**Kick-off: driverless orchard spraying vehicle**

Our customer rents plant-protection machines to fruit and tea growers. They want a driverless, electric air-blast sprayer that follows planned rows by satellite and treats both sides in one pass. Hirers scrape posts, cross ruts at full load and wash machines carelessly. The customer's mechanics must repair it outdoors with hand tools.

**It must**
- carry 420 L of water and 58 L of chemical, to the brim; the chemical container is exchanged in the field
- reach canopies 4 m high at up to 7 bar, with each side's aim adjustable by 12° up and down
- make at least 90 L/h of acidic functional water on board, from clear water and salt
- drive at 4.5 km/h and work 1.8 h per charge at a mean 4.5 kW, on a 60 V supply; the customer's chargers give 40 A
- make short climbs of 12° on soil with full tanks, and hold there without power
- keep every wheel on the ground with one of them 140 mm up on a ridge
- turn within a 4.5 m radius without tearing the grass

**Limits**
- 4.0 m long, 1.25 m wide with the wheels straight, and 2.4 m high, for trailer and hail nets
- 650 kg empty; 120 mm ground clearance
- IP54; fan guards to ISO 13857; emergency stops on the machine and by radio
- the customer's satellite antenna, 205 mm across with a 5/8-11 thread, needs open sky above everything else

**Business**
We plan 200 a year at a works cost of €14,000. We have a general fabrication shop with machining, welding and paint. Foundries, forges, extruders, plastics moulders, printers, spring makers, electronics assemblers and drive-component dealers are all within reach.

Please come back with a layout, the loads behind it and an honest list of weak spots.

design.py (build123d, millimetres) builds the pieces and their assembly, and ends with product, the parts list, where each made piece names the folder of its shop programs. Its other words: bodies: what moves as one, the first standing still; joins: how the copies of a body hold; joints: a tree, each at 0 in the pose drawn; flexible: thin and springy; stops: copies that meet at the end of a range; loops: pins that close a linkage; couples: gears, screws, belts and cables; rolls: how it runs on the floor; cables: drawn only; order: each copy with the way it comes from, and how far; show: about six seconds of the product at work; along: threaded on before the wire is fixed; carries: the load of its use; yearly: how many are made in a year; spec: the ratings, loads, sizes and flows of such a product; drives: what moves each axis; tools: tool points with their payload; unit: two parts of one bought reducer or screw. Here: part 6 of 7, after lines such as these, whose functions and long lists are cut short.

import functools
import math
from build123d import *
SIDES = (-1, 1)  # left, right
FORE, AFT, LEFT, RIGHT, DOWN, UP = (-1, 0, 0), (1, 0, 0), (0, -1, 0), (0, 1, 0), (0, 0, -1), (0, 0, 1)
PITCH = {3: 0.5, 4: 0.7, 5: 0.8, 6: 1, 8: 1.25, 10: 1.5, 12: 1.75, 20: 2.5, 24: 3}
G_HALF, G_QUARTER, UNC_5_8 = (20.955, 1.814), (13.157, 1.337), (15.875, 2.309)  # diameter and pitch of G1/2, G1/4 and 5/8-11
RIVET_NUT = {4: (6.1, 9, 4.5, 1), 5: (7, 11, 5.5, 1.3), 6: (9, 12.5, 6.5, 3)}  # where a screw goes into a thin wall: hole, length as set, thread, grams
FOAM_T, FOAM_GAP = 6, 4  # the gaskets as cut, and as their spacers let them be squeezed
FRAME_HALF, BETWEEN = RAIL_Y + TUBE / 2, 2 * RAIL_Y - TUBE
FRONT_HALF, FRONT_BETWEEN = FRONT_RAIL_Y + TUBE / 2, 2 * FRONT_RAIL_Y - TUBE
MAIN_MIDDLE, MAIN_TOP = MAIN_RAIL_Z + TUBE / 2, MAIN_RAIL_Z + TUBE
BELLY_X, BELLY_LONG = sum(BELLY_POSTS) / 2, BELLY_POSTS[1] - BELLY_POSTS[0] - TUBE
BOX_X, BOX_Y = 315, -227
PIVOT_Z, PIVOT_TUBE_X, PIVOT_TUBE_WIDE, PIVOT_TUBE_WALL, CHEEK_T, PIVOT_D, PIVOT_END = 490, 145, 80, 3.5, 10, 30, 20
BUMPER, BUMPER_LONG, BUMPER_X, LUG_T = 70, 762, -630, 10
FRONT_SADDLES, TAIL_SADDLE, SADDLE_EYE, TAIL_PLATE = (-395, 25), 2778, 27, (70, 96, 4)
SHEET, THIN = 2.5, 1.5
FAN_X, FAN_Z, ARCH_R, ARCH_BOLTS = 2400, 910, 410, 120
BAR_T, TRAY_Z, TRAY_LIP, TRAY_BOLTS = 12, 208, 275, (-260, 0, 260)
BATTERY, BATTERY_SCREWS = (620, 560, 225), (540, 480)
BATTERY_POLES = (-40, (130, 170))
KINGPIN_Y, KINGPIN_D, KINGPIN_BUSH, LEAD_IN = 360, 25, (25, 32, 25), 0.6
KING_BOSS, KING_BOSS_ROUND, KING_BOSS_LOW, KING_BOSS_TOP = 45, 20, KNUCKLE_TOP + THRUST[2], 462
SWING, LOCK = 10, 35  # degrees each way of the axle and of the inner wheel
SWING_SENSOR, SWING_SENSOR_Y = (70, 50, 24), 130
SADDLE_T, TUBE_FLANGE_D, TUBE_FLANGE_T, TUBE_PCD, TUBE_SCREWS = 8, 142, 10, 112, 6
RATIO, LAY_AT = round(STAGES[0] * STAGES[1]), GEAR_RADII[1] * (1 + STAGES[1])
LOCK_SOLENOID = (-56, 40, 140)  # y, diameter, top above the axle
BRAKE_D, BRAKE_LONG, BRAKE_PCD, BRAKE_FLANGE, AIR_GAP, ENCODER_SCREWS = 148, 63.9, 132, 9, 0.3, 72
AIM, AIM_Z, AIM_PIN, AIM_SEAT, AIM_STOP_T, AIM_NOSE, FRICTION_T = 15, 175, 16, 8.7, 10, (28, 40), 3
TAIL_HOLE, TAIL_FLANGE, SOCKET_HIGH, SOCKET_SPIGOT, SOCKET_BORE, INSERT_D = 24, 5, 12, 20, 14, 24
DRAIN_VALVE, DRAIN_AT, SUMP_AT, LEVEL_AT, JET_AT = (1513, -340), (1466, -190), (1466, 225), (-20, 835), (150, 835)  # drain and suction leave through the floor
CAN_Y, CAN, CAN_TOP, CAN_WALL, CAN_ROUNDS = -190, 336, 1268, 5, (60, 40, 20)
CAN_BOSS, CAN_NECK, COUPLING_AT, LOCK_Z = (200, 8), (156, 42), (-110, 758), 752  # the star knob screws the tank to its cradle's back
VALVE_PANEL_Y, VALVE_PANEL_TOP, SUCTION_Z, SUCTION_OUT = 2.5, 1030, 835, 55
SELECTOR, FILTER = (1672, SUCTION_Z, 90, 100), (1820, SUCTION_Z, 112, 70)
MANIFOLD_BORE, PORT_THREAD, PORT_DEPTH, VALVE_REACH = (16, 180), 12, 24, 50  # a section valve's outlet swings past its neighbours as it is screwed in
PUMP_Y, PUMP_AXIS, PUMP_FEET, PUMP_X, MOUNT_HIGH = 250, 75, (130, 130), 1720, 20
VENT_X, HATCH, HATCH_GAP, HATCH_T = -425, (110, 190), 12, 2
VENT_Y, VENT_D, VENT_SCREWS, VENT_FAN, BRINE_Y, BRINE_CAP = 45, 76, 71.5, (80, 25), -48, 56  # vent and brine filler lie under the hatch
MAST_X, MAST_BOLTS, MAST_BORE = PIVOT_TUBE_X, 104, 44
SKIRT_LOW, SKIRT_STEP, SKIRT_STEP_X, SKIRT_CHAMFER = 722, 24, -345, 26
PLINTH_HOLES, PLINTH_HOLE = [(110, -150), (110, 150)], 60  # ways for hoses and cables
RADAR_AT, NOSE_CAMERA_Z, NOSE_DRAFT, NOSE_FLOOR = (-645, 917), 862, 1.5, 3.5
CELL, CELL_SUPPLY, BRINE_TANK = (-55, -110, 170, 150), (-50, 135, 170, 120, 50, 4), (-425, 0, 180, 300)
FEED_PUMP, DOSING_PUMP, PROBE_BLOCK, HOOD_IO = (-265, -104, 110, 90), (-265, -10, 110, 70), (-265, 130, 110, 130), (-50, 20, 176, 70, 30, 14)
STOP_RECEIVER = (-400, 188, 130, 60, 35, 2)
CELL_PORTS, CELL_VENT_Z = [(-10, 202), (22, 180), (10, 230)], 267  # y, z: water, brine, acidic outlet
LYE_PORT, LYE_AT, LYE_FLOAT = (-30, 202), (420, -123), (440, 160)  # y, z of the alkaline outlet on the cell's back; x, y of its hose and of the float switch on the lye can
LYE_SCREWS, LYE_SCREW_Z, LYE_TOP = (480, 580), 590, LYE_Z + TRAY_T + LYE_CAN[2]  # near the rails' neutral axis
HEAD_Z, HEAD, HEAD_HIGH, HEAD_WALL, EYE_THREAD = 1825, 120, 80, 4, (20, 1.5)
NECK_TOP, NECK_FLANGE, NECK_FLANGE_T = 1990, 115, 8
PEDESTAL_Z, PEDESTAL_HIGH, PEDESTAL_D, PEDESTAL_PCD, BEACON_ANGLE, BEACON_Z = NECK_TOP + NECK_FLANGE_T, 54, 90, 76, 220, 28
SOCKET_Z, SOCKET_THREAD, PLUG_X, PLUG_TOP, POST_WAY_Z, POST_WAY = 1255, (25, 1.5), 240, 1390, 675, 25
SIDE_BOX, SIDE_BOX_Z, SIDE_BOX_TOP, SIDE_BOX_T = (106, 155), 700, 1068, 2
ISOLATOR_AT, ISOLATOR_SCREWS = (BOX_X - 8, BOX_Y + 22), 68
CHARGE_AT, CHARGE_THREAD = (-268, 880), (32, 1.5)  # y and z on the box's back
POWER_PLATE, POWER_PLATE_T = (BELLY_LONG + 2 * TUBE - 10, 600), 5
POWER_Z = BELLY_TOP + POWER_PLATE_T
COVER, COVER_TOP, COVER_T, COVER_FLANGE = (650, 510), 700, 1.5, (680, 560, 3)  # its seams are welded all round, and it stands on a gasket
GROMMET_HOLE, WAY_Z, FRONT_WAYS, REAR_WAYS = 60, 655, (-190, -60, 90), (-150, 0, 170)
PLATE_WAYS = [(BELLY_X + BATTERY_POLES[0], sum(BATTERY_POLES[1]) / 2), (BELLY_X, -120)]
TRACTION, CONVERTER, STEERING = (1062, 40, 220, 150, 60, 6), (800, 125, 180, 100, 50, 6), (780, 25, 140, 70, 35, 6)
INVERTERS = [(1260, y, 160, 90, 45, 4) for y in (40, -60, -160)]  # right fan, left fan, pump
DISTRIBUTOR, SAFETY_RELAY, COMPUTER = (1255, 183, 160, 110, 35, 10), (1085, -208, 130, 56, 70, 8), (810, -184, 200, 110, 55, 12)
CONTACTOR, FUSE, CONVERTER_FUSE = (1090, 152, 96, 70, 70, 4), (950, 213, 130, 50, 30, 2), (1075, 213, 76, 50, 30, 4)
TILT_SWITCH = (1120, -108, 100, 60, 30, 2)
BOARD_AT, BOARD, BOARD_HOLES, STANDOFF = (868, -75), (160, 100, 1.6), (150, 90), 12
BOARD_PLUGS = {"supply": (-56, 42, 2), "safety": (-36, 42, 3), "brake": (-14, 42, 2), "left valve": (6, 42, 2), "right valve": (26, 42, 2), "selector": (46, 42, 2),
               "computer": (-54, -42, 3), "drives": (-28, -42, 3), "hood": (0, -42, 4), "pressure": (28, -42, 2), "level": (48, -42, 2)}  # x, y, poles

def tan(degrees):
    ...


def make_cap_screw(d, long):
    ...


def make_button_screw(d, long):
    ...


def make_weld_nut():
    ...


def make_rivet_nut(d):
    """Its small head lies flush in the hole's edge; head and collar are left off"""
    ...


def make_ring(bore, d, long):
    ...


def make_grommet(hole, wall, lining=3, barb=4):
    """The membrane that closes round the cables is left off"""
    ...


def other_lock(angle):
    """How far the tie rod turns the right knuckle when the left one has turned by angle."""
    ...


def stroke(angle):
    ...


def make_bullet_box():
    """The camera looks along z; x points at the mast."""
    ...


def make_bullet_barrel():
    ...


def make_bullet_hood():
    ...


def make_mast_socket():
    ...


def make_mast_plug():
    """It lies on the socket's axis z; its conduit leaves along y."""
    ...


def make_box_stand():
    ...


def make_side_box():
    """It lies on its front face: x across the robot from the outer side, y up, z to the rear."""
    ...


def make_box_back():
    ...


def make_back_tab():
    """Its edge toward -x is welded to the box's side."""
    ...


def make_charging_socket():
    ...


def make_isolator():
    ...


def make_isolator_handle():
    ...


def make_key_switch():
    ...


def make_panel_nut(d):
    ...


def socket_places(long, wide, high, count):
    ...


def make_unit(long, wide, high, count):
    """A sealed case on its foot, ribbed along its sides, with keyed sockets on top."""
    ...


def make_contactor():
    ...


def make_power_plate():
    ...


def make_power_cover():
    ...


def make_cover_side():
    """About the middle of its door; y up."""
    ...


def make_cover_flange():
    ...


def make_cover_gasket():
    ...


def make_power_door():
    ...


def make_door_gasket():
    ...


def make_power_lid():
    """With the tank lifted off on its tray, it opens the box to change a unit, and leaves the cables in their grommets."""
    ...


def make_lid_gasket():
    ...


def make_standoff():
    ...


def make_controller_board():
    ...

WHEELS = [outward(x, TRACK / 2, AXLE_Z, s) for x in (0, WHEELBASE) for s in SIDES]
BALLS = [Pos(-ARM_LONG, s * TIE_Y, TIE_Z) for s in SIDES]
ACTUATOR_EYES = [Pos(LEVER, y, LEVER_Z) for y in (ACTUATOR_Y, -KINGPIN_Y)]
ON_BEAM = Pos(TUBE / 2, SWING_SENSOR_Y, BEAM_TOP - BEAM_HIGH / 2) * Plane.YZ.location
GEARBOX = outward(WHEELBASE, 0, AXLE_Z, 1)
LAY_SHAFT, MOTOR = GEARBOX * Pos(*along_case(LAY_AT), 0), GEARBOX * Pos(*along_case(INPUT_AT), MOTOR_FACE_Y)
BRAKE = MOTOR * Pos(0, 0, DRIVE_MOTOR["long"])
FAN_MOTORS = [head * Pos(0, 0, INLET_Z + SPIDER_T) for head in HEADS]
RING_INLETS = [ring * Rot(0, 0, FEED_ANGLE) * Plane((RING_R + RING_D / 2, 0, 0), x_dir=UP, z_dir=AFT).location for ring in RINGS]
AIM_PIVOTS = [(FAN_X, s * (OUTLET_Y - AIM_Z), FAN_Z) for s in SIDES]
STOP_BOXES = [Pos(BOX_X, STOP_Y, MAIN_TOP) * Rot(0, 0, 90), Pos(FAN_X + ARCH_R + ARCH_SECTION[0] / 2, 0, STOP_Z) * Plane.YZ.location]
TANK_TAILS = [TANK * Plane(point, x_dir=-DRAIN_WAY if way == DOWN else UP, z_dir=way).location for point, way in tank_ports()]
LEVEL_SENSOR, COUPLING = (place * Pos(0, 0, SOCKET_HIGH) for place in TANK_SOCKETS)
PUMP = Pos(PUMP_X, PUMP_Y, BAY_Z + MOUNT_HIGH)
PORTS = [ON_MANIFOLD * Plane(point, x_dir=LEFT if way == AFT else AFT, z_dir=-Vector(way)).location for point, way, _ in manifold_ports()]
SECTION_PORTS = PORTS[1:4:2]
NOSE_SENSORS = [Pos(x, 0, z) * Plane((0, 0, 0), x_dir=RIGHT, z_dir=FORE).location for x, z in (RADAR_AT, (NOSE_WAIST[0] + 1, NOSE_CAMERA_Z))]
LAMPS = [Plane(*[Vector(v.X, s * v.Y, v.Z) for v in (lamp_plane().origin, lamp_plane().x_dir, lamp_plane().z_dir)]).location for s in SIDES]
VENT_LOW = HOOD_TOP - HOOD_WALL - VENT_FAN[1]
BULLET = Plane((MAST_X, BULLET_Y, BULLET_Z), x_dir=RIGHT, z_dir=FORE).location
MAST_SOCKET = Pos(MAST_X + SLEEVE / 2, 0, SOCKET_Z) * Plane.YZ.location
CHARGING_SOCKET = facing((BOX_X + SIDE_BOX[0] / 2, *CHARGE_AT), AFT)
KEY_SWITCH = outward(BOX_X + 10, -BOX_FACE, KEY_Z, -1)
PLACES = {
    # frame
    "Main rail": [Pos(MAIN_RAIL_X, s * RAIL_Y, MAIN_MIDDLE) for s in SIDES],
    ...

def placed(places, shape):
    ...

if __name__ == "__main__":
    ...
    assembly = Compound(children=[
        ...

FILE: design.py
        *placed(PLACES["Bullet box"], make_bullet_box()),  # Bullet box
        *placed(PLACES["Bullet barrel"], make_bullet_barrel()),  # Bullet barrel
        *placed(PLACES["Bullet hood"], make_bullet_hood()),  # Bullet hood
        *placed(PLACES["Bullet screw"], make_cap_screw(5, 12)),  # Bullet screw
        *placed(PLACES["Mast socket"], make_mast_socket()),  # Mast socket
        *placed(PLACES["Mast plug"], make_mast_plug()),  # Mast plug
        *placed(PLACES["Box stand"], make_box_stand()),  # Box stand
        *placed(PLACES["Side box"], make_side_box()),  # Side box
        *placed(PLACES["Box back"], make_box_back()),  # Box back
        *placed(PLACES["Back tab"], make_back_tab()),  # Back tab
        *placed(PLACES["Back screw"], make_button_screw(5, 8)),  # Back screw
        *placed(PLACES["Box nut"], make_rivet_nut(6)),  # Box nut
        *placed(PLACES["Box screw"], make_button_screw(6, 16)),  # Box screw
        *placed(PLACES["Charging socket"], make_charging_socket()),  # Charging socket
        *placed(PLACES["Charging nut"], make_panel_nut(CHARGE_THREAD[0])),  # Charging nut
        *placed(PLACES["Isolator"], make_isolator()),  # Isolator
        *placed(PLACES["Isolator handle"], make_isolator_handle()),  # Isolator handle
        *placed(PLACES["Isolator nut"], make_weld_nut()),  # Isolator nut
        *placed(PLACES["Isolator screw"], make_cap_screw(5, 12)),  # Isolator screw
        *placed(PLACES["Key switch"], make_key_switch()),  # Key switch
        *placed(PLACES["Key switch nut"], make_panel_nut(22)),  # Key switch nut
        *placed(PLACES["Power plate"], make_power_plate()),  # Power plate
        *placed(PLACES["Plate nut"], make_rivet_nut(6)),  # Plate nut
        *placed(PLACES["Plate screw"], make_cap_screw(6, 20)),  # Plate screw
        *placed(PLACES["Plate grommet"], make_grommet(GROMMET_HOLE, POWER_PLATE_T)),  # Plate grommet
        *placed(PLACES["Traction controller"], make_unit(*TRACTION[2:])),  # Traction controller
        *placed(PLACES["Motor controller"], make_unit(*INVERTERS[0][2:])),  # Motor controller
        *placed(PLACES["Steering driver"], make_unit(*STEERING[2:])),  # Steering driver
        *placed(PLACES["Converter"], make_unit(*CONVERTER[2:])),  # Converter
        *placed(PLACES["Distributor"], make_unit(*DISTRIBUTOR[2:])),  # Distributor
        *placed(PLACES["Safety relay"], make_unit(*SAFETY_RELAY[2:])),  # Safety relay
        *placed(PLACES["Computer"], make_unit(*COMPUTER[2:])),  # Computer
        *placed(PLACES["Contactor"], make_contactor()),  # Contactor
        *placed(PLACES["Main fuse"], make_unit(*FUSE[2:])),  # Main fuse
        *placed(PLACES["Converter fuse"], make_unit(*CONVERTER_FUSE[2:])),  # Converter fuse
        *placed(PLACES["Tilt switch"], make_unit(*TILT_SWITCH[2:])),  # Tilt switch
        *placed(PLACES["Unit screw"], make_cap_screw(5, 10)),  # Unit screw
        *placed(PLACES["Standoff"], make_standoff()),  # Standoff
        *placed(PLACES["Controller board"], make_controller_board()),  # Controller board
        *placed(PLACES["Board screw"], make_cap_screw(3, 6)),  # Board screw
        *placed(PLACES["Power cover"], make_power_cover()),  # Power cover
        *placed(PLACES["Cover side"], make_cover_side()),  # Cover side
        *placed(PLACES["Cover flange"], make_cover_flange()),  # Cover flange
        *placed(PLACES["Cover gasket"], make_cover_gasket()),  # Cover gasket
        *placed(PLACES["Cover spacer"], make_ring(5.3, 10, FOAM_GAP)),  # Cover spacer
        *placed(PLACES["Cover grommet"], make_grommet(GROMMET_HOLE, COVER_T)),  # Cover grommet
        *placed(PLACES["Cover screw"], make_button_screw(5, 16)),  # Cover screw
        *placed(PLACES["Lid nut"], make_rivet_nut(5)),  # Lid nut
        *placed(PLACES["Lid spacer"], make_ring(5.3, 10, FOAM_GAP)),  # Lid spacer
        *placed(PLACES["Lid gasket"], make_lid_gasket()),  # Lid gasket
        *placed(PLACES["Power lid"], make_power_lid()),  # Power lid
        *placed(PLACES["Lid screw"], make_button_screw(5, 20)),  # Lid screw
        *placed(PLACES["Door nut"], make_rivet_nut(5)),  # Door nut
        *placed(PLACES["Door spacer"], make_ring(5.3, 10, FOAM_GAP)),  # Door spacer
        *placed(PLACES["Door gasket"], make_door_gasket()),  # Door gasket
        *placed(PLACES["Power door"], make_power_door()),  # Power door
        *placed(PLACES["Door screw"], make_button_screw(5, 20)),  # Door screw
    ])


# ---------------------------------------------------------------- the product

STEEL, STRONG, ALLOY, IRON, MILD_SHEET, RACE = "mild steel S235", "structural steel S355", "alloy steel 42CrMo4", "ductile iron", "steel DC01", "bearing steel 100Cr6"
BLACK, GREEN, MINT, GROUND = "#17181a paint", "#0b7a55 paint", "#b5ecd3 plastic", "ground steel"
ZINC, BLACK_ZINC, YELLOW_ZINC = "zinc flake steel", "#1d1d1f zinc flake", "#d8a915 zinc flake"
ACTUATOR = "electric linear actuator 24 V 500 W, 6000 N, 30 mm/s, stroke 150, with end switches that can be set and absolute position encoder"
REDUCER = f"helical gearbox {RATIO}:1, oil bath, 1500 N m, with splined bevel differential and its dog lock, spring-applied and released by a 24 V 15 W solenoid"
TRACTION_MOTOR = "brushless motor 60 V 3 kW, 3000 rpm, 9.5 N m rated, 18 N m peak, IP67"
SPRING_BRAKE = "enclosed spring-applied brake 25 N m, 24 V 40 W, bore 20, with hand release, IP66"
FAN_DRIVE = "brushless motor 60 V 1.5 kW, 1760 rpm, 8 N m, with Hall sensors, IP67"
STOP_STATION = "emergency stop button in a sealed box, 40 mm head, 2 NC, IP66"
ANTENNA = "RTK survey antenna 205 mm with a radio aerial under the same dome, 5/8-11 thread, two coaxial leads"
BULLET_CAMERA = "bullet camera with junction box, Ethernet, 24 V, IP67"
CONNECTOR = "circular connector M25, panel socket and angled conduit plug, IP67"
ISOLATOR = "battery isolator switch 250 A with T handle"
DRY_BREAK = "dry-break coupling G1/2, hose 16, with thumb latch"


def made(folder, material, finish, **more):
    return {"folder": folder, "material": material, "finish": finish, **more}


def bought(name, material, finish, grams, **more):
    return {"bought": name, "material": material, "finish": finish, "grams": grams, **more}


def thread(at, d, long, way=DOWN, male=False, pitch=None):
    return [{"male": male, "d": d, "pitch": pitch or PITCH[d], "from": list(at), "to": list(Vector(at) + Vector(way) * long)}]


def tapped(points, d, depth, way=DOWN):
    return [hole for point in points for hole in thread(point, d, depth, way)]


def stud(d, pitch, long):
    return thread((0, 0, 0), d, long, male=True, pitch=pitch)


def quarter_port(*at):
    return thread(at, G_QUARTER[0], 11, pitch=G_QUARTER[1])


def rivet_nut(d):
    _, long, thread_long, grams = RIVET_NUT[d]
    return bought(f"flush knurled rivet nut M{d} for walls to 3 mm, as set", STEEL, "zinc steel", grams, threads=thread((0, 0, -long), d, thread_long, UP))


WELD_NUT = bought("round-base weld nut M5 with pilot", STEEL, BLACK, 4, threads=thread((0, 0, -1), 5, 5, UP))
GASKET_SPACER = bought("spacer sleeve 5.3 x 10 x 4", "aluminium 6061-T6", "aluminium", 1)


def copies(*names):
    """The copies of the pieces named; a copy's own name stands for itself."""
    return [copy for name in names for copy in ([f"{name}-{k + 1}" for k in range(len(PLACES[name]))] if name in PLACES else [name])]


def nth(k, of, *names):
    """The copies that belong to the k-th of two sides or four wheels."""
    return [copy for name in names for copy in copies(name)[k::of]]


def place_of(copy):
    name, number = copy.rsplit("-", 1)
    return PLACES[name][int(number) - 1]


def listed(vector):
    return [round(v, 4) + 0 for v in vector]


def paired(kind, *couples):
    """Joins copy to copy, side by side; the shorter list begins again."""
    lists = [[copies(*([part] if isinstance(part, str) else part)) for part in couple] for couple in couples]
    return [[a[k % len(a)], b[k % len(b)], kind] for a, b in lists for k in range(max(len(a), len(b)))]


def crossed(kind, *couples):
    """Joins each copy of the first to each of the second."""
    return [[a, b, kind] for first, second in couples for a in copies(first) for b in copies(second)]


def put(what, way, travel):
    """Steps for pieces or copies; way 1 or -1 brings each along its own z."""
    steps = {}
    for copy in copies(*([what] if isinstance(what, str) else what)):
        steps.setdefault(tuple(listed(place_of(copy).z_axis.direction * way if way in SIDES else way)), []).append(copy)
    return [{"put": names, "from": list(direction), "travel": travel} for direction, names in steps.items()]


def singly(what, way, travel):
    return [step for copy in copies(*([what] if isinstance(what, str) else what)) for step in put(copy, way, travel)]


def lowered(what):
    """Let down beside its place, and then moved in along its own z."""
    return [{"put": [copy], "path": [listed(place_of(copy).z_axis.direction * 20), [0, 0, 300]]} for copy in copies(what)]


def group(name, first, steps, way=None, travel=0):
    """Built aside on its first copies, and then put in."""
    return [{"group": name, "steps": [{"put": copies(*first)}, *steps]}, *([{"put": [f"@{name}"], "from": listed(way), "travel": travel}] if way else [])]


def hinge(name, on, at, axis, moves=None, **more):
    return {"name": name, "type": "hinge", "on": on, "moves": moves or name, "at": listed(at), "axis": listed(axis), **more}


HANDS, OUTWARD = ("left", "right"), (LEFT, RIGHT)
WHEEL_NAMES = [f"{hand} {end} wheel" for end in ("front", "rear") for hand in HANDS]
WHEEL_PIECES = ("Tyre", "Outer rim", "Tyre valve", "Inner rim", "Wheel disc", "Rim screw", "Wheel bolt", "Grease cap")
OUTER_LOCK = math.ceil(other_lock(LOCK))
STROKE = [int(stroke(LOCK)), int(stroke(-other_lock(LOCK)))]

BODIES = {
    "frame": copies("Main rail"),
    "front axle": copies("Axle beam", "Kingpin boss", "Pivot boss", "Pivot plate", "Actuator post", "Actuator tab", "Pivot bush", "Kingpin bush", "Thrust washer", "Clevis pin-1", "Pin clip-1",
                         "Kingpin seal", "Grease nipple", "Swing sensor", "Swing screw"),
    **{f"{hand} knuckle": nth(k, 2, "Knuckle", "Steering arm", "Actuator lever", "Kingpin", "Cross pin", "Thrust ring", "Kingpin washer", "Kingpin nut", "Stub axle", "Stub washer", "Stub nut",
                              "Inner cone", "Outer cone", "Spindle washer", "Spindle nut", "Split pin", "Rod end ball", "Ball spacer", "Ball bolt", "Ball nut")
       + ["Clevis pin-2", "Pin clip-2"] * (hand == "left") for k, hand in enumerate(HANDS)},
    "tie rod": copies("Tie rod", "Rod end", "Jam nut"),
    "actuator": copies("Steering actuator"),
    "actuator rod": copies("Actuator rod"),
    **{WHEEL_NAMES[k]: nth(k, 4, *WHEEL_PIECES) + nth(k, 2, "Front hub", "Inner cup", "Outer cup", "Front seal") for k in range(2)},
    **{WHEEL_NAMES[2 + k]: nth(2 + k, 4, *WHEEL_PIECES) + nth(k, 2, "Rear hub", "Half shaft", "Hub key", "Side gear", "Bearing inner ring", "Hub washer", "Hub nut") for k in range(2)},
    "differential": copies("Crown wheel"),
    "lay shaft": copies("Lay shaft"),
    "drive rotor": copies("Drive rotor", "Drive key", "Input pinion", "Brake key", "Brake disc"),
    **{f"{hand} head": nth(k, 2, "Fan duct", "Duct band", "Trunnion", "Aim stop", "Nozzle ring", "Duct stud", "Duct handle", "Ring inlet", "Nozzle boss", "Drip stop", "Nozzle",
                           "Guard star", "Outlet spiral", "Guard screw",
                           "Motor spider", "Inlet spiral", "Spider bolt", "Spider nut", "Fan motor", "Fan stator", "Fan motor bearing", "Fan motor screw", "Fan motor nut", "Friction washer", "Shoulder screw",
                           "Aim sleeve", "Clamping lever") for k, hand in enumerate(HANDS)},
    **{f"{hand} fan": nth(k, 2, "Fan rotor", "Fan key", "Fan hub", "End washer", "End screw", "Blade star", "Fan blade", "Blade rivet", "Star screw") for k, hand in enumerate(HANDS)},
}

# At full lock the front tyres clear the frame by 14 or more as the axle meets its buffer, and by 9 with the other front wheel off the ground. The swing sensor warns the controller of rough ground
JOINTS = [
    hinge("axle swing", "frame", (0, 0, PIVOT_Z), AFT, "front axle", range=[-SWING, SWING], holds_by="load"),
    hinge("actuator eye", "front axle", ACTUATOR_EYES[0].position, UP, "actuator"),
    {"name": "steering", "type": "slide", "on": "actuator", "moves": "actuator rod", "at": listed(ACTUATOR_EYES[1].position), "axis": list(LEFT), "range": STROKE},
    hinge("left kingpin", "front axle", (0, -KINGPIN_Y, KING_BOSS_LOW), UP, "left knuckle", range=[-OUTER_LOCK, LOCK]),
    hinge("right kingpin", "front axle", (0, KINGPIN_Y, KING_BOSS_LOW), UP, "right knuckle", range=[-LOCK, OUTER_LOCK]),
    hinge("tie rod", "left knuckle", BALLS[0].position, UP),
    *[hinge(name, on, wheel.position, RIGHT) for name, on, wheel in zip(WHEEL_NAMES, ("left knuckle", "right knuckle", "frame", "frame"), WHEELS)],
    *[hinge(name, "frame", shaft.position, RIGHT) for name, shaft in (("differential", GEARBOX), ("lay shaft", LAY_SHAFT), ("drive rotor", MOTOR))],
    *[hinge(f"{hand} aim", "frame", AIM_PIVOTS[k], AFT, f"{hand} head", range=[-AIM, AIM], holds_by=[f"Friction washer-{3 + k}", "Fan yoke-2"]) for k, hand in enumerate(HANDS)],
    *[hinge(f"{hand} fan", f"{hand} head", motor.position, motor.z_axis.direction) for hand, motor in zip(HANDS, FAN_MOTORS)],
]

# Steel is MAG welded, stainless and aluminium TIG welded and the guards' wire resistance welded; the tanks' fittings are spin welded and the handle is hot-plate welded
JOINS = [
    *paired("weld", ("Front rail", "Main rail"), ("Belly post", "Main rail"), ("Belly post", "Belly rail"), ("Belly stub", "Belly rail"), ("Belly stub", "Main rail"),
            ("Deck post", "Main rail"), ("Deck post", "Deck rail"), ("Axle post", "Main rail"), ("Axle pad", "Axle post"), ("Drop post", "Main rail"), ("Bumper lug", "Bumper arm"),
            ("Bumper arm", "Front rail"), ("Rail doubler", "Main rail"), ("Tail plate", "Carrier rail"),
            (["Front cheek", "Rear cheek"], "Pivot tube"), ("Axle brace", "Axle post"), ("Axle brace", copies("Belly post")[2:]),
            ("Fish plate", "Drop post"), ("Eye plate", "Main rail"), ("Eye plate", "Rail doubler"), ("Panel strip", "Belly rail"), ("End wall", "Tray bar"),
            (["Rail doubler", "Rear gusset"], "Belly post"), ("Front gusset", copies("Belly post")[:2]), ("Hoop sleeve", "Guard hoop"), ("Hoop stud", "Guard hoop"),
            ("Mast post", "Pivot tube-2"), ("Post plate", "Mast post"), ("Box stand", "Box bearer"),
            ("Carrier sleeve", "Carrier rail"), ("Arch sleeve", "Arch bearer"), ("Bumper sleeve", "Bumper"), (copies("Saddle sleeve")[:4], "Front rail"), (copies("Saddle sleeve")[4:], "Carrier rail"),
            (["Plinth nut", "Nose nut"], "Plinth"), ("Crown nut", "Bulkhead"), ("Isolator nut", "Side box"),
            *[(name, nth(k, 2, "Belly post")) for name in ("Belly cross tube", "Tray bar") for k in range(2)]),
    *crossed("weld", ("Front cross tube", "Bumper arm"), ("Cross tube", "Deck rail"), ("Box bearer", "Front rail"), ("Arch bearer-1", "Main rail"),
             ("Pivot tube", "Front rail"), ("Stop bar", "Pivot tube"), ("Pump bearer", "Main rail"), ("Guard hoop", "Main rail"), ("Cradle", "Pump bearer"), ("Pump deck", "Pump bearer"),
             ("Tow tube", "Carrier rail"), ("Arch bearer-2", "Carrier rail"), ("Pivot plate", "Axle beam"), ("Pivot plate", "Pivot boss")),
    *paired("weld", ("Kingpin boss", "Axle beam"), ("Actuator post", "Axle beam"), ("Actuator tab", "Actuator post"), ("Steering arm", "Knuckle"), ("Actuator lever", "Knuckle-1"),
            (["Saddle cheek", "Tube flange"], "Axle tube"), ("Saddle cheek", "Saddle plate"), ("Arch foot", "Fan arch"), ("Fan yoke", "Fan arch"), ("Duct band", "Fan duct"), ("Trunnion", "Duct band"),
            ("Aim stop", "Duct band"), ("Aim stop", copies("Trunnion")[:2]), (["Ring inlet", "Nozzle boss"], "Nozzle ring"),
            ("Nozzle ring", "Fan duct"), ("Duct stud", "Fan duct"), ("Outlet spiral", "Guard star"), ("Inlet spiral", "Motor spider"),
            ("Tray bearer", "Tank tray"), (["Tank handle", "Tank neck", "Suction tail", "Drain tail", "Jet tail", "Small tail", "Tank socket-1", *copies("Tank insert")[:4]], "Water tank"),
            (["Can neck", "Tank socket-2", "Tank insert-5"], "Chemical tank"), (["Mast tube", "Mast sleeve", "Mast gusset"], "Mast foot"),
            (["Mast gusset", "Sleeve collar"], "Mast sleeve"), (["Mast tube", "Upper tube"], "Step plate"), ("Upper tube", "Head plate-1"), ("Head tube", "Head plate"),
            ("Neck tube", ["Head plate-2", "Neck flange"]), ("Back tab", "Side box"), ("Cover side", "Power cover"), (["Cover side", "Power cover"], "Cover flange")),
    *paired("press", ("Pivot bush", "Pivot boss"), ("Kingpin bush", "Kingpin boss"), ("Kingpin", "Knuckle"), (["Inner cup", "Outer cup", "Front seal"], "Front hub"),
            ("Grease cap", ["Front hub", "Rear hub"]), ("Cross pin", "Knuckle"), ("Cross pin", "Kingpin"), ("Rear seal", "Axle tube"), ("Bearing inner ring", "Half shaft"),
            ("Tow tube plug", "Tow tube"), ("Carrier plug", "Carrier rail"), ("Bumper plug", "Bumper"), ("Post foot", "Belly post"),
            ("Kingpin seal", "Thrust washer"), ("Pick-up pipe", "Tank socket-2"), ("Drain knob", "Drain valve")),
    *paired("crimp", ("Rail nut", "Front rail"), ("Deck nut", "Deck rail"), ("Box nut", "Box stand"), ("Lid nut", "Power cover"), (["Mount nut", "Valve nut"], "Pump deck"),
            ("Door nut", "Cover side"), ("Hood door nut", "Hood"), ("Shroud nut", "Fan arch"), ("Lye tray nut", "Rail doubler"),
            ("Fixing nut", ["Bumper arm", "Front rail", "Front gusset", "Rear gusset", "Belly post", "Belly post"]),
            ("Stop nut", ["Box bearer", "Fan arch"]), (copies("Panel nut")[:6], "Panel strip"), (copies("Panel nut")[6:], "Battery tray"),
            *[(copies("Plate nut")[2 * k:2 * k + 2], tube) for k, tube in enumerate(copies("Belly cross tube"))]),
    *paired("glue", ("Reflector", ["Front gusset", "Rear gusset"]), (["Left lamp housing", "Right lamp housing"], "Hood"), ("Lamp", ["Left lamp housing", "Right lamp housing"])),
    *paired("snap", ("Plate grommet", "Power plate"), ("Cover grommet", "Power cover"), ("Post grommet", "Mast post"), ("Plinth grommet", "Plinth"), ("Bumper grommet", "Bumper"),
            ("Tyre valve", "Outer rim")),
    *paired("rests", ("Chemical tank", "Cradle")),
]


def knuckle_steps(k):
    own, out = functools.partial(nth, k, 2), OUTWARD[k]
    hub = group(f"{HANDS[k]} front hub", own("Front hub"), [
        *put(own("Inner cup", "Inner cone"), -Vector(out), 60), *put(own("Front seal"), -1, 30), *put(own("Outer cup", "Outer cone"), out, 60)], out, 130)
    return [
        *group(f"{HANDS[k]} knuckle", own("Knuckle"), [
            *put(own("Steering arm"), DOWN, 40), *put(own("Actuator lever"), AFT, 40), *put(own("Kingpin"), UP, 80), *put(own("Cross pin"), AFT, 60),
            *put(own("Thrust ring", "Thrust washer"), UP, 160), *put(own("Kingpin seal"), UP, 160),
            *put(own("Stub axle"), 1, 130), *put(own("Stub washer"), 1, 50), *put(own("Stub nut"), 1, 50)], DOWN, 170),
        *put(own("Kingpin washer"), UP, 40), *put(own("Kingpin nut"), UP, 40), *hub, *put(own("Spindle washer"), 1, 60), *put(own("Spindle nut"), 1, 60),
        *put(own("Split pin"), 1, 50)]


def half_axle_steps(k):
    own, out = functools.partial(nth, k, 2), OUTWARD[k]
    flange = (PLACES["Tube flange"][k] * Pos(0, 0, TUBE_FLANGE_T)).position
    return [
        *group(f"{HANDS[k]} axle tube", own("Axle tube"), [*put(own("Saddle cheek"), UP, 80), *put(own("Saddle plate"), UP, 40), *put(own("Tube flange"), -1, 70)], out, 80),
        *[{"put": [screw], "path": [listed(Vector(out) * 40), listed((place_of(screw).position - flange) * 5)]} for screw in own("Tube screw")],
        *group(f"{HANDS[k]} half shaft", own("Half shaft"), [*put(own("Bearing outer ring", "Bearing inner ring"), out, 130), *put(own("Hub key"), AFT, 20)], out, 460),
        *put(own("Circlip"), out, 110), *put(own("Rear seal"), out, 110), *put(own("Rear hub"), out, 110),
        *put(own("Hub washer"), out, 60), *put(own("Hub nut"), out, 60)]


def wheel_steps(k):
    own, out = functools.partial(nth, k, 4), OUTWARD[k % 2]
    return [
        *put(own("Grease cap"), out, 40),
        *group(WHEEL_NAMES[k], own("Tyre"), [
            *put(own("Inner rim"), 1, 120), *group(f"{WHEEL_NAMES[k]} rim", own("Outer rim"), put(own("Tyre valve"), -1, 45), out, 120),
            *put(own("Wheel disc"), 1, 120), *put(own("Rim screw"), 1, 100)], out, 160),
        *put(own("Wheel bolt"), 1, 110)]


def head_steps(k):
    own, out, inward, hand = functools.partial(nth, k, 2), OUTWARD[k], OUTWARD[1 - k], HANDS[k]
    impeller = group(f"{hand} impeller", own("Blade star"), [
        *put(own("Fan blade"), 1, 30), *put(own("Blade rivet"), 1, 20), *put(own("Fan hub"), inward, 40), *put(own("Star screw"), 1, 30)], out, 70)
    drive = group(f"{hand} fan drive", own("Motor spider"), [
        *put(own("Inlet spiral"), inward, 20), *put(own("Fan motor", "Fan stator", "Fan motor bearing", "Fan rotor"), inward, 70), *put(own("Fan motor screw"), 1, 140),
        *put(own("Fan motor nut"), 1, 50), *put(own("Fan key"), (SIDES[k], 0, 0), 20), *impeller, *put(own("End washer"), out, 90), *put(own("End screw"), 1, 90)], inward, 160)
    head = group(f"{hand} head", own("Fan duct"), [
        *put(own("Duct band"), out, 220), *group(f"{hand} ring", own("Nozzle ring"), put(own("Nozzle boss", "Ring inlet"), 1, 30), out, 90),
        *put(own("Trunnion", "Duct stud"), 1, 40), *put(own("Aim stop"), (-SIDES[k], 0, 0), 100),
        *put(own("Drip stop", "Duct handle"), 1, 80), *put(own("Nozzle"), 1, 60), *drive, *put(own("Spider bolt"), 1, 60), *singly(own("Spider nut"), 1, 40),
        *group(f"{hand} guard", own("Guard star"), put(own("Outlet spiral"), inward, 20), out, 30), *put(own("Guard screw"), 1, 30)])
    return [*head, {"put": [f"@{hand} head"], "path": [listed(Vector(out) * 25), [0, 0, 800]]}]


ORDER = [
    {"put": ["Main rail-1"]}, *put(["Front rail-1", "Arch bearer-1"], RIGHT, 60), *singly(["Box bearer", "Front rail-2", "Main rail-2"], RIGHT, 60),
    *put(["Belly post", "Axle post", "Drop post"], DOWN, 60), *put(["Rail doubler", "Bumper arm"], DOWN, 100), *put(copies("Saddle sleeve")[:4] + nth(0, 2, "Arch sleeve"), 1, 50),
    *put("Pivot tube", DOWN, 100), *put("Front cross tube", DOWN, 100), *put("Belly stub", DOWN, 120), *put(["Belly rail", "Axle brace"], DOWN, 340),
    *put("Belly cross tube", DOWN, 340), *put("Tray bar", DOWN, 40), *put("End wall-1", FORE, 60), *put("End wall-2", AFT, 60), *put(["Panel strip", "Axle pad", "Bumper lug", "Front cheek", "Rear cheek"], DOWN, 80),
    *put("Stop bar", UP, 80), *put("Front gusset", FORE, 60), *put(nth(0, 2, "Rear gusset", "Fish plate", "Eye plate"), LEFT, 40), *put(nth(1, 2, "Rear gusset", "Fish plate", "Eye plate"), RIGHT, 40),
    *put(["Deck post", "Pump bearer", "Box stand", "Mast post"], UP, 60), *put(["Deck rail", "Post plate", "Cradle", "Pump deck"], UP, 60), *put("Cross tube", UP, 60),
    *group("hoop", ["Guard hoop"], [*put("Hoop stud", UP, 30), *singly(copies("Hoop sleeve")[::-1], DOWN, 480)], UP, 60),
    *put(["Rail nut", "Lye tray nut", "Deck nut", "Box nut", "Plate nut", "Fixing nut", "Mount nut", "Valve nut", *nth(0, 2, "Stop nut"), *copies("Panel nut")[:6]], 1, 20),
    *group("carrier", ["Tow tube"], [*put("Carrier rail", UP, 40), *put("Arch bearer-2", UP, 60), *put(["Carrier sleeve", *copies("Saddle sleeve")[4:], *nth(1, 2, "Arch sleeve")], 1, 50),
                                     *put("Tail plate", 1, 40), *put(["Tow tube plug", "Carrier plug"], 1, 40)], AFT, 300),
    *put("Carrier bolt", 1, 90), *put("Carrier nut", 1, 40),
    *group("bumper", ["Bumper"], put(["Bumper sleeve", "Bumper grommet", "Sonar", "Bumper plug"], 1, 80), FORE, 100), *put(["Bumper bolt", "Lashing eye", "Hoop handle", "Reflector"], 1, 100),
    *put(["Fixing screw", "Post foot"], 1, 30), *put("Cable saddle", UP, 60), *put("Saddle screw", 1, 70), *put("Axle buffer", 1, 60), *put("Post grommet", 1, 15),
    *group("rear axle", ["Gearbox", "Side gear", "Crown wheel", "Lay shaft", "Input pinion"], [
        *half_axle_steps(0), *half_axle_steps(1),
        *group("drive motor", ["Drive motor", "Drive stator", "Drive motor bearing", "Drive rotor"], [
            *put(["Drive key", "Brake key"], AFT, 20), *put(["Brake", "Brake disc"], RIGHT, 80), *put("Brake screw", 1, 90), *put("Motor encoder", 1, 20), *put("Encoder screw", 1, 30)], RIGHT, 60),
        *singly("Drive motor screw", 1, 280)], DOWN, 250),
    *put("Saddle bolt", 1, 100),
    *group("front axle", ["Axle beam"], [
        *put("Kingpin boss", UP, 130), *put("Pivot boss", UP, 40), *put("Pivot plate-1", FORE, 90), *put("Pivot plate-2", AFT, 90), *put("Actuator post", DOWN, 40),
        *put("Actuator tab", DOWN, 40), *put("Pivot bush", -1, 50), *put(copies("Kingpin bush")[:2], DOWN, 50), *put(copies("Kingpin bush")[2:], UP, 50), *put("Grease nipple", 1, 20),
        *knuckle_steps(0), *knuckle_steps(1), *put("Ball spacer", UP, 30),
        *group("tie rod", ["Tie rod"], [step for k in range(2) for step in group(
            f"{HANDS[k]} rod end", nth(k, 2, "Rod end", "Rod end ball"), put(nth(k, 2, "Jam nut"), -1, 40), OUTWARD[k], 40)], UP, 60),
        *put("Ball bolt", 1, 70), *put("Ball nut", 1, 40), *put(["Steering actuator", "Actuator rod"], AFT, 100), *put("Clevis pin", 1, 50), *put("Pin clip", FORE, 15),
        *put("Swing sensor", 1, 30), *put("Swing screw", 1, 30)], DOWN, 150),
    *put("Pivot pin", FORE, 280), *put("Pivot washer", 1, 60), *put("Pivot nut", 1, 60),
    *group("battery", ["Battery tray"], [*put(copies("Panel nut")[6:], 1, 20), *put("Battery", UP, 100), *put("Battery screw", 1, 30)], DOWN, 300), *put("Tray bolt", 1, 30),
    *put(nth(0, 2, "Belly panel"), LEFT, 30), *put(nth(1, 2, "Belly panel"), RIGHT, 30), *put("Panel screw", 1, 30),
    *group("lye can", ["Lye can"], [*put("Lye tray", DOWN, 60), *put("Lye can screw", 1, 40)], DOWN, 300), *put("Lye tray screw", 1, 60),
    *group("power plate", ["Power plate"], [
        *put("Plate grommet", UP, 30), *put(["Traction controller", "Motor controller", "Steering driver", "Converter", "Distributor", "Safety relay", "Computer", "Contactor", "Main fuse", "Converter fuse", "Tilt switch"], UP, 100),
        *put("Unit screw", 1, 100), *put("Standoff", 1, 100), *put("Controller board", UP, 100), *put("Board screw", 1, 100)], UP, 300),
    *put("Plate screw", 1, 60), *put("Cover gasket", UP, 300), *put("Cover spacer", UP, 20),
    *group("power cover", ["Power cover"], [*put("Cover side", 1, 20), *put("Cover flange", DOWN, 20), *put("Cover grommet", -1, 20), *put(["Lid nut", "Door nut"], 1, 20)], UP, 300),
    *put("Cover screw", 1, 60), *lowered("Door gasket"), *put("Door spacer", 1, 20), *lowered("Power door"), *put("Door screw", 1, 30),
    *put("Lid spacer", UP, 200), *put("Lid gasket", UP, 200), *put("Power lid", UP, 200), *put("Lid screw", 1, 40),
    *group("arch", ["Fan arch"], [*put("Arch foot", DOWN, 30), *put("Fan yoke-1", AFT, 40), *put("Fan yoke-2", FORE, 40), *put(["Shroud nut", *nth(1, 2, "Stop nut")], 1, 20)], UP, 200),
    *put("Arch bolt", 1, 90), *put("Arch nut", 1, 40),
    *put(["Stop box", "Stop button"], 1, 60), *put("Stop screw", 1, 70), *head_steps(0), *head_steps(1),
    *put("Friction washer", UP, 80), *put(["Shoulder screw", "Aim sleeve"], 1, 50), *put("Clamping lever", 1, 60), *put("Arch shroud", UP, 180), *put("Shroud screw", 1, 30),
    *put(["Selector valve", "Suction filter"], 1, 100), *put("Valve screw", 1, 160),
    *group("manifold", ["Manifold"], put(["Regulator", "Section valve", "Inlet tail", "Pressure sensor", "Gauge", "Damper"], 1, 30), RIGHT, 100), *put("Manifold screw", 1, 120),
    *put("Pump mount", 1, 30), *put("Spray pump", UP, 400), *put("Pump screw", 1, 150),
    *group("water tank", ["Water tank"], [
        *put(["Tank handle", "Tank neck"], UP, 30), *put(["Suction tail", "Drain tail", "Jet tail", "Small tail", "Tank socket-1"], 1, 30), *put(copies("Tank insert")[:4], DOWN, 40),
        *put("Level sensor", 1, 30), *put("Filler basket", UP, 190), *put("Tank lid", UP, 80),
        *group("tank tray", ["Tank tray"], [*put("Tray bearer", DOWN, 60), *put("Drain valve", DOWN, 120), *put("Drain nut", UP, 110), *put("Drain knob", UP, 40)], DOWN, 150), *put("Tank screw", 1, 60)], UP, 200),
    *put("Deck screw", 1, 30),
    *group("chemical tank", ["Chemical tank"], [
        *singly(["Tank socket-2", "Coupling plug"], 1, 30), *put("Tank insert-5", AFT, 40), {"put": ["Pick-up pipe-1"], "path": [[30, 0, 0], [100, CAN_Y - COUPLING_AT[0], 0], [0, 0, 620]]},
        *singly(["Can neck", "Can lid", "Can handle"], UP, 40)]),
    {"put": ["@chemical tank"], "path": [[-3, 0, 0], [0, 0, 800]]},
    {"put": ["Coupling socket-1"], "path": [[-20, 0, 0], [0, 0, -75], [0, -400, 0]]}, {"put": ["Star knob-1"], "path": [[22, 0, 0], [0, 0, 480], [40, 0, 0], [0, 0, 300]]},

    *group("plinth", ["Plinth"], put(["Plinth nut", "Nose nut", "Plinth grommet"], 1, 20), UP, 600), *put("Plinth screw", 1, 130), *put("Skirt spacer", UP, 40), {"put": ["Skirt-1"], "path": [[0, 0, 350], [30, 0, 0], [0, 0, 150]]},
    *put(["Skirt screw", "Spacer screw"], 1, 60), *group("bulkhead", ["Bulkhead"], put("Crown nut", 1, 20), UP, 300),
    *put(["Cell", "Cell supply", "Brine tank", "Feed pump", "Dosing pump", "Probe block", "Hood input module", "Stop receiver"], UP, 300),
    *put(["Bulkhead screw", "Water unit screw", "Check valve", "Flow switch", "Float vent"], 1, 60), *put("Probe", 1, 100),
    *group("hood", ["Hood"], [
        *[step for k, housing in enumerate(("Left lamp housing", "Right lamp housing")) for step in group(
            f"{HANDS[k]} lamp", [housing], put(nth(k, 2, "Lamp"), 1, 50), -LAMPS[k].z_axis.direction, 30)],
        *put("Vent fan", DOWN, 40), *put("Vent screw", 1, 50), *put("Hatch standoff", UP, 20), *put("Hood door nut", 1, 20)], UP, 470),
    *put(["Hatch", "Hood door"], 1, 30), *put(["Hatch screw", "Hood door screw"], 1, 30),
    *put(["Crown screw", "Mast spacer"], UP, 30), *put("Mast gasket", UP, 20),
    *group("nose", ["Nose"], [*put(["Radar", "Nose camera"], 1, 70), *put("Sensor washer", 1, 30), *put("Sensor nut", 1, 30)], FORE, 120), *put("Nose screw", 1, 100),
    *group("side box", ["Side box"], [
        *put(["Isolator nut", "Back tab"], 1, 20), *put(["Isolator", "Isolator handle"], UP, 70), *put("Isolator screw", 1, 30), *put("Key switch", 1, 60), *put("Key switch nut", 1, 50),
        *group("box back", ["Box back"], [*put("Charging socket", 1, 60), *put("Charging nut", 1, 50)], AFT, 50), *put("Back screw", 1, 20)], UP, 100),
    *put("Box screw", 1, 30),
    *group("mast", ["Mast foot"], [
        *put("Mast tube", UP, 30), *put("Mast sleeve", UP, 500), *put("Mast gusset", UP, 130), *put("Sleeve collar", UP, 400),
        *singly(["Step plate", "Upper tube", "Head plate-1", "Head tube", "Head plate-2", "Neck tube", "Neck flange"], UP, 30),
        *put("Pedestal", UP, 30), *singly("Pedestal screw", 1, 30), *put(["Beacon", "Row camera", "Canopy camera"], 1, 30), *put(["Antenna base", "Radome"], UP, 40),
        *put(["Bullet box", "Bullet barrel", "Bullet hood"], LEFT, 40), *put("Bullet screw", 1, 90), *singly(["Mast socket", "Mast plug"], 1, 30)], UP, 60),
    *singly("Mast bolt", 1, 60),
    *[step for k in range(4) for step in wheel_steps(k)],
]


def cable(d, finish, *points, bodies=("frame", "frame")):
    """Straight runs between the points, bent to 3.2 diameters at each corner. Its first and last run belong to the bodies named."""
    points, through = [Vector(p) for p in points], []
    runs = [(b - a).normalized() for a, b in zip(points, points[1:])]
    for k, run in enumerate(runs):
        back = [3.2 * d * tan(run.get_angle(runs[i]) / 2) if 0 <= i < len(runs) else 0 for i in (k - 1, k + 1)]
        body = bodies[0] if k == 0 else bodies[1] if k == len(runs) - 1 else "frame"
        through += [[body, listed(points[k] + run * back[0]), listed(run)], [body, listed(points[k + 1] - run * back[1]), listed(run)]]
    return {"d": d, "finish": finish, "through": through}


def at(place, *point):
    return (place * Pos(*point)).position


def socket(unit, k, z=POWER_Z):
    return Vector(socket_places(*unit[2:])[k]) + Vector(*unit[:2], z + 10)


def board_plug(name):
    return Vector(*BOARD_PLUGS[name][:2], POWER_Z + STANDOFF + BOARD[2]) + Vector(BOARD_AT)


def rise(point, z):
    return [point, (point[0], point[1], z)] if isinstance(point, tuple) else rise(tuple(point), z)


def bridge(d, finish, a, b, z):
    return cable(d, finish, *rise(a, z), *rise(b, z)[::-1])


def gate(end, way, point, dy=0, dz=0):
    """From a grommet of the power cover, at its front (-1) or rear (1), in to a socket."""
    x, y, z = BELLY_X + end * COVER[0] / 2, (FRONT_WAYS if end < 0 else REAR_WAYS)[way] + dy, WAY_Z + dz
    return [(x + end * 70, y, z), (x - end * 15, y, z), *rise(point, z)[::-1]]


def down_the_mast(d, start, k, dx, dy):
    return cable(d, SIGNAL, *start, (MAST_X + dx, dy, POST_WAY_Z + dx), (MAST_X + 110, dy, POST_WAY_Z + dx), (420, FRONT_WAYS[1] + dy, POST_WAY_Z + dx),
                 *gate(-1, 1, socket(COMPUTER, k), dy, dx))


def into_hood(hole, dx, dy, z):
    """Down through a hole of the plinth, and out behind it."""
    x, y = PLINTH_HOLES[hole]
    return [(x + dx, y + dy, z), (x + dx, y + dy, POST_WAY_Z), (MAST_X + 90, 0.7 * y + dy, POST_WAY_Z)]


def to_hood_module(d, start, k, z):
    return cable(d, SIGNAL, *start, *rise(socket(HOOD_IO, k, SKIRT_LOW), z)[::-1])


def tail_on(place, fitting):
    return at(place, 0, 0, fitting[1] + 25)


def sonar_lead(sonar, k):
    """Along the inside of the bumper, out below its middle, and back through the saddles on the rail."""
    _, y, z = sonar.position
    side, lane = math.copysign(1, y), math.copysign(FRONT_BETWEEN / 2 - SADDLE_EYE, y) + y / 50
    x_up, y_up = PLINTH_HOLES[y > 0][0] - 20, PLINTH_HOLES[y > 0][1] + y / 40
    return to_hood_module(3, [at(sonar, 0, 0, -40), at(sonar, 0, 0, -54), (BUMPER_X + 19, 0.3 * y, z), (BUMPER_X, y / 45, z), (BUMPER_X, y / 45, 540), (-530, side * 150, 540),
                              (-450, lane, MAIN_MIDDLE - 5), (55, lane, MAIN_MIDDLE - 5), (x_up, y_up, 660), (x_up, y_up, 795)], k, 795)


def from_bay(start, y, plug, dy, dz):
    """Down between tank and pump bay, and forward to the board."""
    return cable(5, SIGNAL, *start, (1580, y, start[-1][2]), (1580, y, LANE_Z + 20), (1500, REAR_WAYS[0] + dy, LANE_Z + 20), *gate(1, 0, board_plug(plug), dy, dz))


def lye_hose():
    """From the cell's back through the plinth, and down into the lye can behind the front axle, clear of the steering."""
    tail = Vector(CELL[0] + 80, CELL[1] + LYE_PORT[0], SKIRT_LOW + LYE_PORT[1])
    way = into_hood(0, 0, -18, tail.Z)
    return cable(12, HOSE, tail, tail + Vector(AFT) * 35, *way, *rise((*LYE_AT, POST_WAY_Z), LYE_TOP + 30))


def spray_hose(k):
    x, z, tail = FAN_X - 335 - 20 * k, 1135 - 20 * k, at(RING_INLETS[k], 50, 0, 35)
    start = at(SECTION_PORTS[k], 0, -VALVE_REACH, 26)
    return cable(16, HOSE, *rise(start, z), (x, start.Y, z), (x, start.Y, 490), (x + 150, SIDES[k] * 85, 490), (tail.X, SIDES[k] * 85, 490), (tail.X, SIDES[k] * 280, 490),
                 (tail.X, SIDES[k] * 280, tail.Z), tail, bodies=("frame", f"{HANDS[k]} head"))


PLUS, MINUS, POWER, SIGNAL, HOSE = "red rubber", "black rubber", "#222222 rubber", "#2b2b2b rubber", "#1b1b1b rubber"
LANE_Z, LOW, MID, HIGH = 575, 640, 660, 680  # the lane under the pump bay; three levels of the wiring inside the power cover
POLES = [(BELLY_X + BATTERY_POLES[0], y, TRAY_Z + SHEET + BATTERY[2] + 22) for y in BATTERY_POLES[1]]
BOX_WAY_X, EYE_Z_AT, SADDLE_Y = BOX_X + 34, HEAD_Z + HEAD_HIGH / 2, BETWEEN / 2 - SADDLE_EYE
PUMP_TOP, PROBE_TOP, SUCTION_TURN = SKIRT_LOW + 125, SKIRT_LOW + 140, 1972
CELL_TAILS = [(CELL[0] - 80, CELL[1] + y, SKIRT_LOW + z) for y, z in CELL_PORTS]
TAIL_ENDS = [at(tail, 0, 0, TAIL_FLANGE + 32) for tail in TANK_TAILS]

# Supply rails
#   60 V, 140 A with every drive at its rating and 200 A at most: battery > 175 A fuse > isolator > contactor > distributor, 35 mm2. From the distributor: traction controller (120 A peak, 25 mm2),
#     two fan controllers (50 A peak, 6 mm2 each), pump controller (10 A) and the cell's converter (5 A; it gives the cell 12 V, 25 A on 6 mm2).
#     The charging socket goes straight to the battery's own fused port (40 A, 6 mm2). Neither pole is joined to the frame.
#   24 V, 35 A: the converter, fed ahead of the contactor through a 20 A fuse. From its fused outputs: steering driver (21 A, 4 mm2), computer (3 A with cameras, antenna and beacon) and
#     controller board (7 A: safety relay and contactor coil, brake, valves, sensors, and the hood's module with two pumps, vent fan, lamps, radar, sonars and probes).
# Drives and sensors
#   Drive motor, its encoder and the differential lock's solenoid: traction controller, which also locks it when a wheel spins.
#   Brake: the board's brake output. Fan motors (phases and Hall sensors) and pump motor: one controller each.
#   Steering actuator (motor and encoder in one cable) and swing sensor: steering driver. Section and selector valves, pressure and level sensors: the board.
#   CAN: computer > board > steering driver > fan and pump controllers > traction controller > battery; a second line runs to the hood's module.
# Stop circuit
#   The key switch, both stop buttons, the tilt switch (in the front button's lead) and the receiver of the operator's radio stop lie in the safety relay's two channels. It drops the contactor, the steering driver's enable and the board's
#   output rail, so that the brake and the differential lock fall in and the valves shut. The computer stays on.
# Liquid
#   The regulator's surplus stirs the water tank through the jet: 10 L/min while spraying, 25 with both section valves shut. To mix a batch, the selector turns to the
#   chemical tank with the section valves shut, and the pump sends it over the same way until the level sensor has seen the dose.
#   The cell runs on clear water only. Its converter is enabled through the flow switch, and the hood's module stops the feed pump, and so the cell, if the vent fan stands.
#   Check valves before and behind the cell keep the tank out of it, and the float vent lets only gas into the gas hose.
#   Only the acidic stream goes to the tank. The alkaline one leaves by the cell's throttled outlet and runs into the lye can. The can's float switch lies in the return that
#   the feed and dosing pumps share, (30 + 8) / 24 = 1.6 A. It is joined at the hood module's terminals and led on in the feed pump's lead: a full can stops both pumps,
#   and the flow switch then stops the cell.
# Hose clamps, the pipe threads' sealant, cable ties, and the plugs at which the leads of mast, hood and nose part are left off
CABLES = [
    # 60 V
    bridge(12, PLUS, POLES[1], socket(FUSE, 0), MID),
    bridge(12, MINUS, POLES[0], socket(DISTRIBUTOR, 0), MID),
    *[cable(12, PLUS, *rise((ISOLATOR_AT[0], y, SIDE_BOX_TOP - 53), 940), (BOX_WAY_X, y, 860), (BOX_WAY_X, y, 560), (500, y, 560), *gate(-1, 0, end, 10 * s, 5 * s))
      for s, end in zip(SIDES, (socket(FUSE, 1), socket(CONTACTOR, 0))) for y in [ISOLATOR_AT[1] + 13 * s]],
    bridge(12, PLUS, socket(CONTACTOR, 2), socket(DISTRIBUTOR, 1), HIGH),
    bridge(14, POWER, socket(DISTRIBUTOR, 9), socket(TRACTION, 1), MID),
    *[bridge(10, POWER, socket(DISTRIBUTOR, way), socket(unit, 0), z) for unit, way, z in zip(INVERTERS, (7, 8, 6), (LOW, LOW, MID))],
    bridge(6, PLUS, socket(CONTACTOR, 1), socket(CONVERTER_FUSE, 3), LOW),
    bridge(6, PLUS, socket(CONVERTER_FUSE, 0), socket(CONVERTER, 5), LOW),
    cable(10, POWER, at(CHARGING_SOCKET, 0, 0, -28), *rise((300, *CHARGE_AT), 790), *rise((BOX_WAY_X, CHARGE_AT[0], 700), 535), (500, -215, 535),
          *gate(-1, 0, (PLATE_WAYS[1][0] + 14, PLATE_WAYS[1][1], POLES[0][2] - 2), 8, -14)),
    bridge(6, MINUS, socket(DISTRIBUTOR, 3), socket(CONVERTER, 4), LOW),
    cable(8, POWER, *rise(socket(CELL_SUPPLY, 2, SKIRT_LOW), 830), *into_hood(1, -12, -10, 830), *gate(-1, 2, socket(DISTRIBUTOR, 2), -12, 12)),
    *[bridge(8, colour, socket(CELL_SUPPLY, k, SKIRT_LOW), (CELL[0] + x, CELL[1], SKIRT_LOW + 280), 1035) for k, (colour, x) in enumerate(((PLUS, -25), (MINUS, 25)))],
    # motors, brake and encoder
    cable(14, POWER, *rise(at(MOTOR, 0, -95, 142), LANE_Z), (1520, 180, LANE_Z), *gate(1, 2, socket(TRACTION, 2), -5, 0)),
    cable(5, SIGNAL, *rise(at(BRAKE, 0, -29, BRAKE_LONG + 12), LANE_Z), (1500, 205, LANE_Z), *gate(1, 2, socket(TRACTION, 3), 16, 0)),
    cable(6, SIGNAL, *rise(at(BRAKE, 0, -BRAKE_D / 2, 45), LANE_Z + 15), (1500, 195, LANE_Z + 15), *gate(1, 2, board_plug("brake"), 6, 17)),
    cable(5, SIGNAL, *rise(at(GEARBOX, 0, -LOCK_SOLENOID[2], LOCK_SOLENOID[0]), LANE_Z - 20), (1500, 150, LANE_Z - 20), *gate(1, 2, socket(TRACTION, 5), -16, 14)),
    *[cable(12, POWER, *rise(at(motor, 0, -85, 82), 760), (FAN_X - 220, s * 20, LANE_Z), (1510, s * 12, LANE_Z), *gate(1, 1, socket(unit, 1), s * 12, -5), bodies=(f"{hand} head", "frame"))
      for s, hand, motor, unit in zip(SIDES, HANDS, FAN_MOTORS, INVERTERS[1::-1])],
    cable(9, POWER, *rise(at(PUMP, -50, 0, PUMP_AXIS + 72), 905), (1562, PUMP_Y, 905), (1562, PUMP_Y, 610), (1490, 0, 620), *gate(1, 1, socket(INVERTERS[2], 1), 0, 14)),
    cable(9, POWER, *rise(at(ACTUATOR_EYES[0], 70, -46, 42), 450), (260, 40, 540), (500, FRONT_WAYS[2], 560), *gate(-1, 2, socket(STEERING, 4), 0, -10), bodies=("actuator", "frame")),
    cable(5, SIGNAL, at(ON_BEAM, 0, 0, SWING_SENSOR[2]), at(ON_BEAM, 0, 0, 70), (240, 110, 490), (500, FRONT_WAYS[2] + 16, 560), *gate(-1, 2, socket(STEERING, 0), 16, -8), bodies=("front axle", "frame")),
    # 24 V and the stop circuit
    bridge(8, POWER, socket(CONVERTER, 1), socket(STEERING, 1), LOW),
    bridge(6, POWER, socket(CONVERTER, 2), board_plug("supply"), LOW),
    bridge(6, POWER, socket(CONVERTER, 0), socket(COMPUTER, 1), HIGH),
    bridge(6, SIGNAL, board_plug("safety"), socket(SAFETY_RELAY, 1), LOW),
    bridge(5, SIGNAL, socket(SAFETY_RELAY, 3), socket(CONTACTOR, 3), HIGH),
    bridge(5, SIGNAL, socket(SAFETY_RELAY, 5), socket(STEERING, 3), HIGH),
    cable(5, SIGNAL, at(KEY_SWITCH, 0, 0, -45), at(KEY_SWITCH, 0, 0, -65), (BOX_WAY_X, -240, 900), (BOX_WAY_X, -240, 560), (500, -230, 560), *gate(-1, 0, socket(SAFETY_RELAY, 0), -6, 17)),
    cable(6, SIGNAL, at(STOP_BOXES[0], 0, -52, 24), at(STOP_BOXES[0], 0, -160, 24), *gate(-1, 2, socket(TILT_SWITCH, 0), 12, 12)),
    bridge(6, SIGNAL, socket(TILT_SWITCH, 1), socket(SAFETY_RELAY, 2), LOW),
    *[cable(5, SIGNAL, *rise(at(STOP_BOXES[1], 3 * s, -52, 24), 450), (TAIL_SADDLE + 55, s * SADDLE_Y, 455), (TAIL_SADDLE + 20, s * SADDLE_Y, 468), (FAN_X - 170, s * SADDLE_Y, 468),
            (FAN_X - 330, s * 45, LANE_Z), (1500, REAR_WAYS[0] - 14, LANE_Z), *gate(1, 0, socket(SAFETY_RELAY, 5 + s), -14, 4 * s)) for s in SIDES],  # one for each channel
    cable(5, SIGNAL, *rise(socket(STOP_RECEIVER, 1, SKIRT_LOW), 800), (-150, 215, 800), *into_hood(1, 17, 8, 800), *gate(-1, 2, socket(SAFETY_RELAY, 7), -16, -6)),
    # CAN
    bridge(5, SIGNAL, socket(COMPUTER, 9), board_plug("computer"), LOW),
    *[bridge(5, SIGNAL, a, b, 625) for a, b in (
        (board_plug("drives"), socket(STEERING, 2)), (socket(STEERING, 5), socket(INVERTERS[2], 2)), (socket(INVERTERS[2], 3), socket(INVERTERS[1], 2)),
        (socket(INVERTERS[1], 3), socket(INVERTERS[0], 2)), (socket(INVERTERS[0], 3), socket(TRACTION, 4)), (socket(TRACTION, 0), (*PLATE_WAYS[1], POLES[0][2] - 2)))],
    # pump bay
    *[from_bay(rise(at(SECTION_PORTS[k], 0, 34, 58), 922 - 8 * k), 104 + 8 * k, f"{hand} valve", -6 + 8 * k, 14) for k, hand in enumerate(HANDS)],
    from_bay(rise((SELECTOR[0], 122, SUCTION_Z + 35), 895), 122, "selector", 12, 8),
    from_bay(rise(at(PORTS[4], 0, 0, 55), 1095), 94, "pressure", 0, 2),
    from_bay([tuple(at(LEVEL_SENSOR, 0, 0, 42))], LEVEL_AT[0], "level", 10, -8),
    # mast
    *[down_the_mast(3, [(MAST_X, y, PEDESTAL_Z + PEDESTAL_HIGH + 20), (MAST_X, y, NECK_TOP - 20), (MAST_X + dx, dy, NECK_TOP - 70)], k, dx, dy)
      for y, k, dx, dy in ((-2, 2, 6, 0), (2, 10, 0, 6))],  # satellites and radio
    down_the_mast(3, [at(PLACES["Beacon"][0], 0, 0, -12), at(PLACES["Beacon"][0], 0, 0, -39), (MAST_X - 5, -3, NECK_TOP), (MAST_X - 6, 0, NECK_TOP - 70)], 3, -6, 0),
    *[down_the_mast(5, [at(eye, 0, 0, -12), (MAST_X + dx, dy, EYE_Z_AT)], k, dx, dy)
      for k, eye, (dx, dy) in zip(range(4, 8), PLACES["Row camera"] + PLACES["Canopy camera"], ((-6, 6), (6, -6), (-6, -6), (6, 6)))],
    down_the_mast(5, [at(MAST_SOCKET, 0, 0, -12), (MAST_X, 0, SOCKET_Z)], 8, 0, 0),
    cable(20, POWER, at(BULLET, 0, 12, -54), (262, -55, 1690), (338, -10, 1590), (PLUG_X, 0, 1480), (PLUG_X, 0, PLUG_TOP)),
    # hood
    cable(7, SIGNAL, *rise(socket(HOOD_IO, 12, SKIRT_LOW), 810), *into_hood(0, 12, 12, 810), *gate(-1, 1, board_plug("hood"), -15, -8)),
    cable(5, SIGNAL, at(NOSE_SENSORS[1], 0, 0, -14), (-545, 8, NOSE_CAMERA_Z), (-545, 8, 1050), (-150, 0, 1050), *into_hood(0, 14, -2, 1050), *gate(-1, 1, socket(COMPUTER, 0), -15, 8)),
    to_hood_module(5, [at(NOSE_SENSORS[0], 0, 0, -14), (-560, 0, RADAR_AT[1]), (-560, 0, 1040)], 6, 1040),
    to_hood_module(4, [*rise((VENT_X, VENT_Y, VENT_LOW), 1065), (-230, 25, 1065)], 7, 1065),
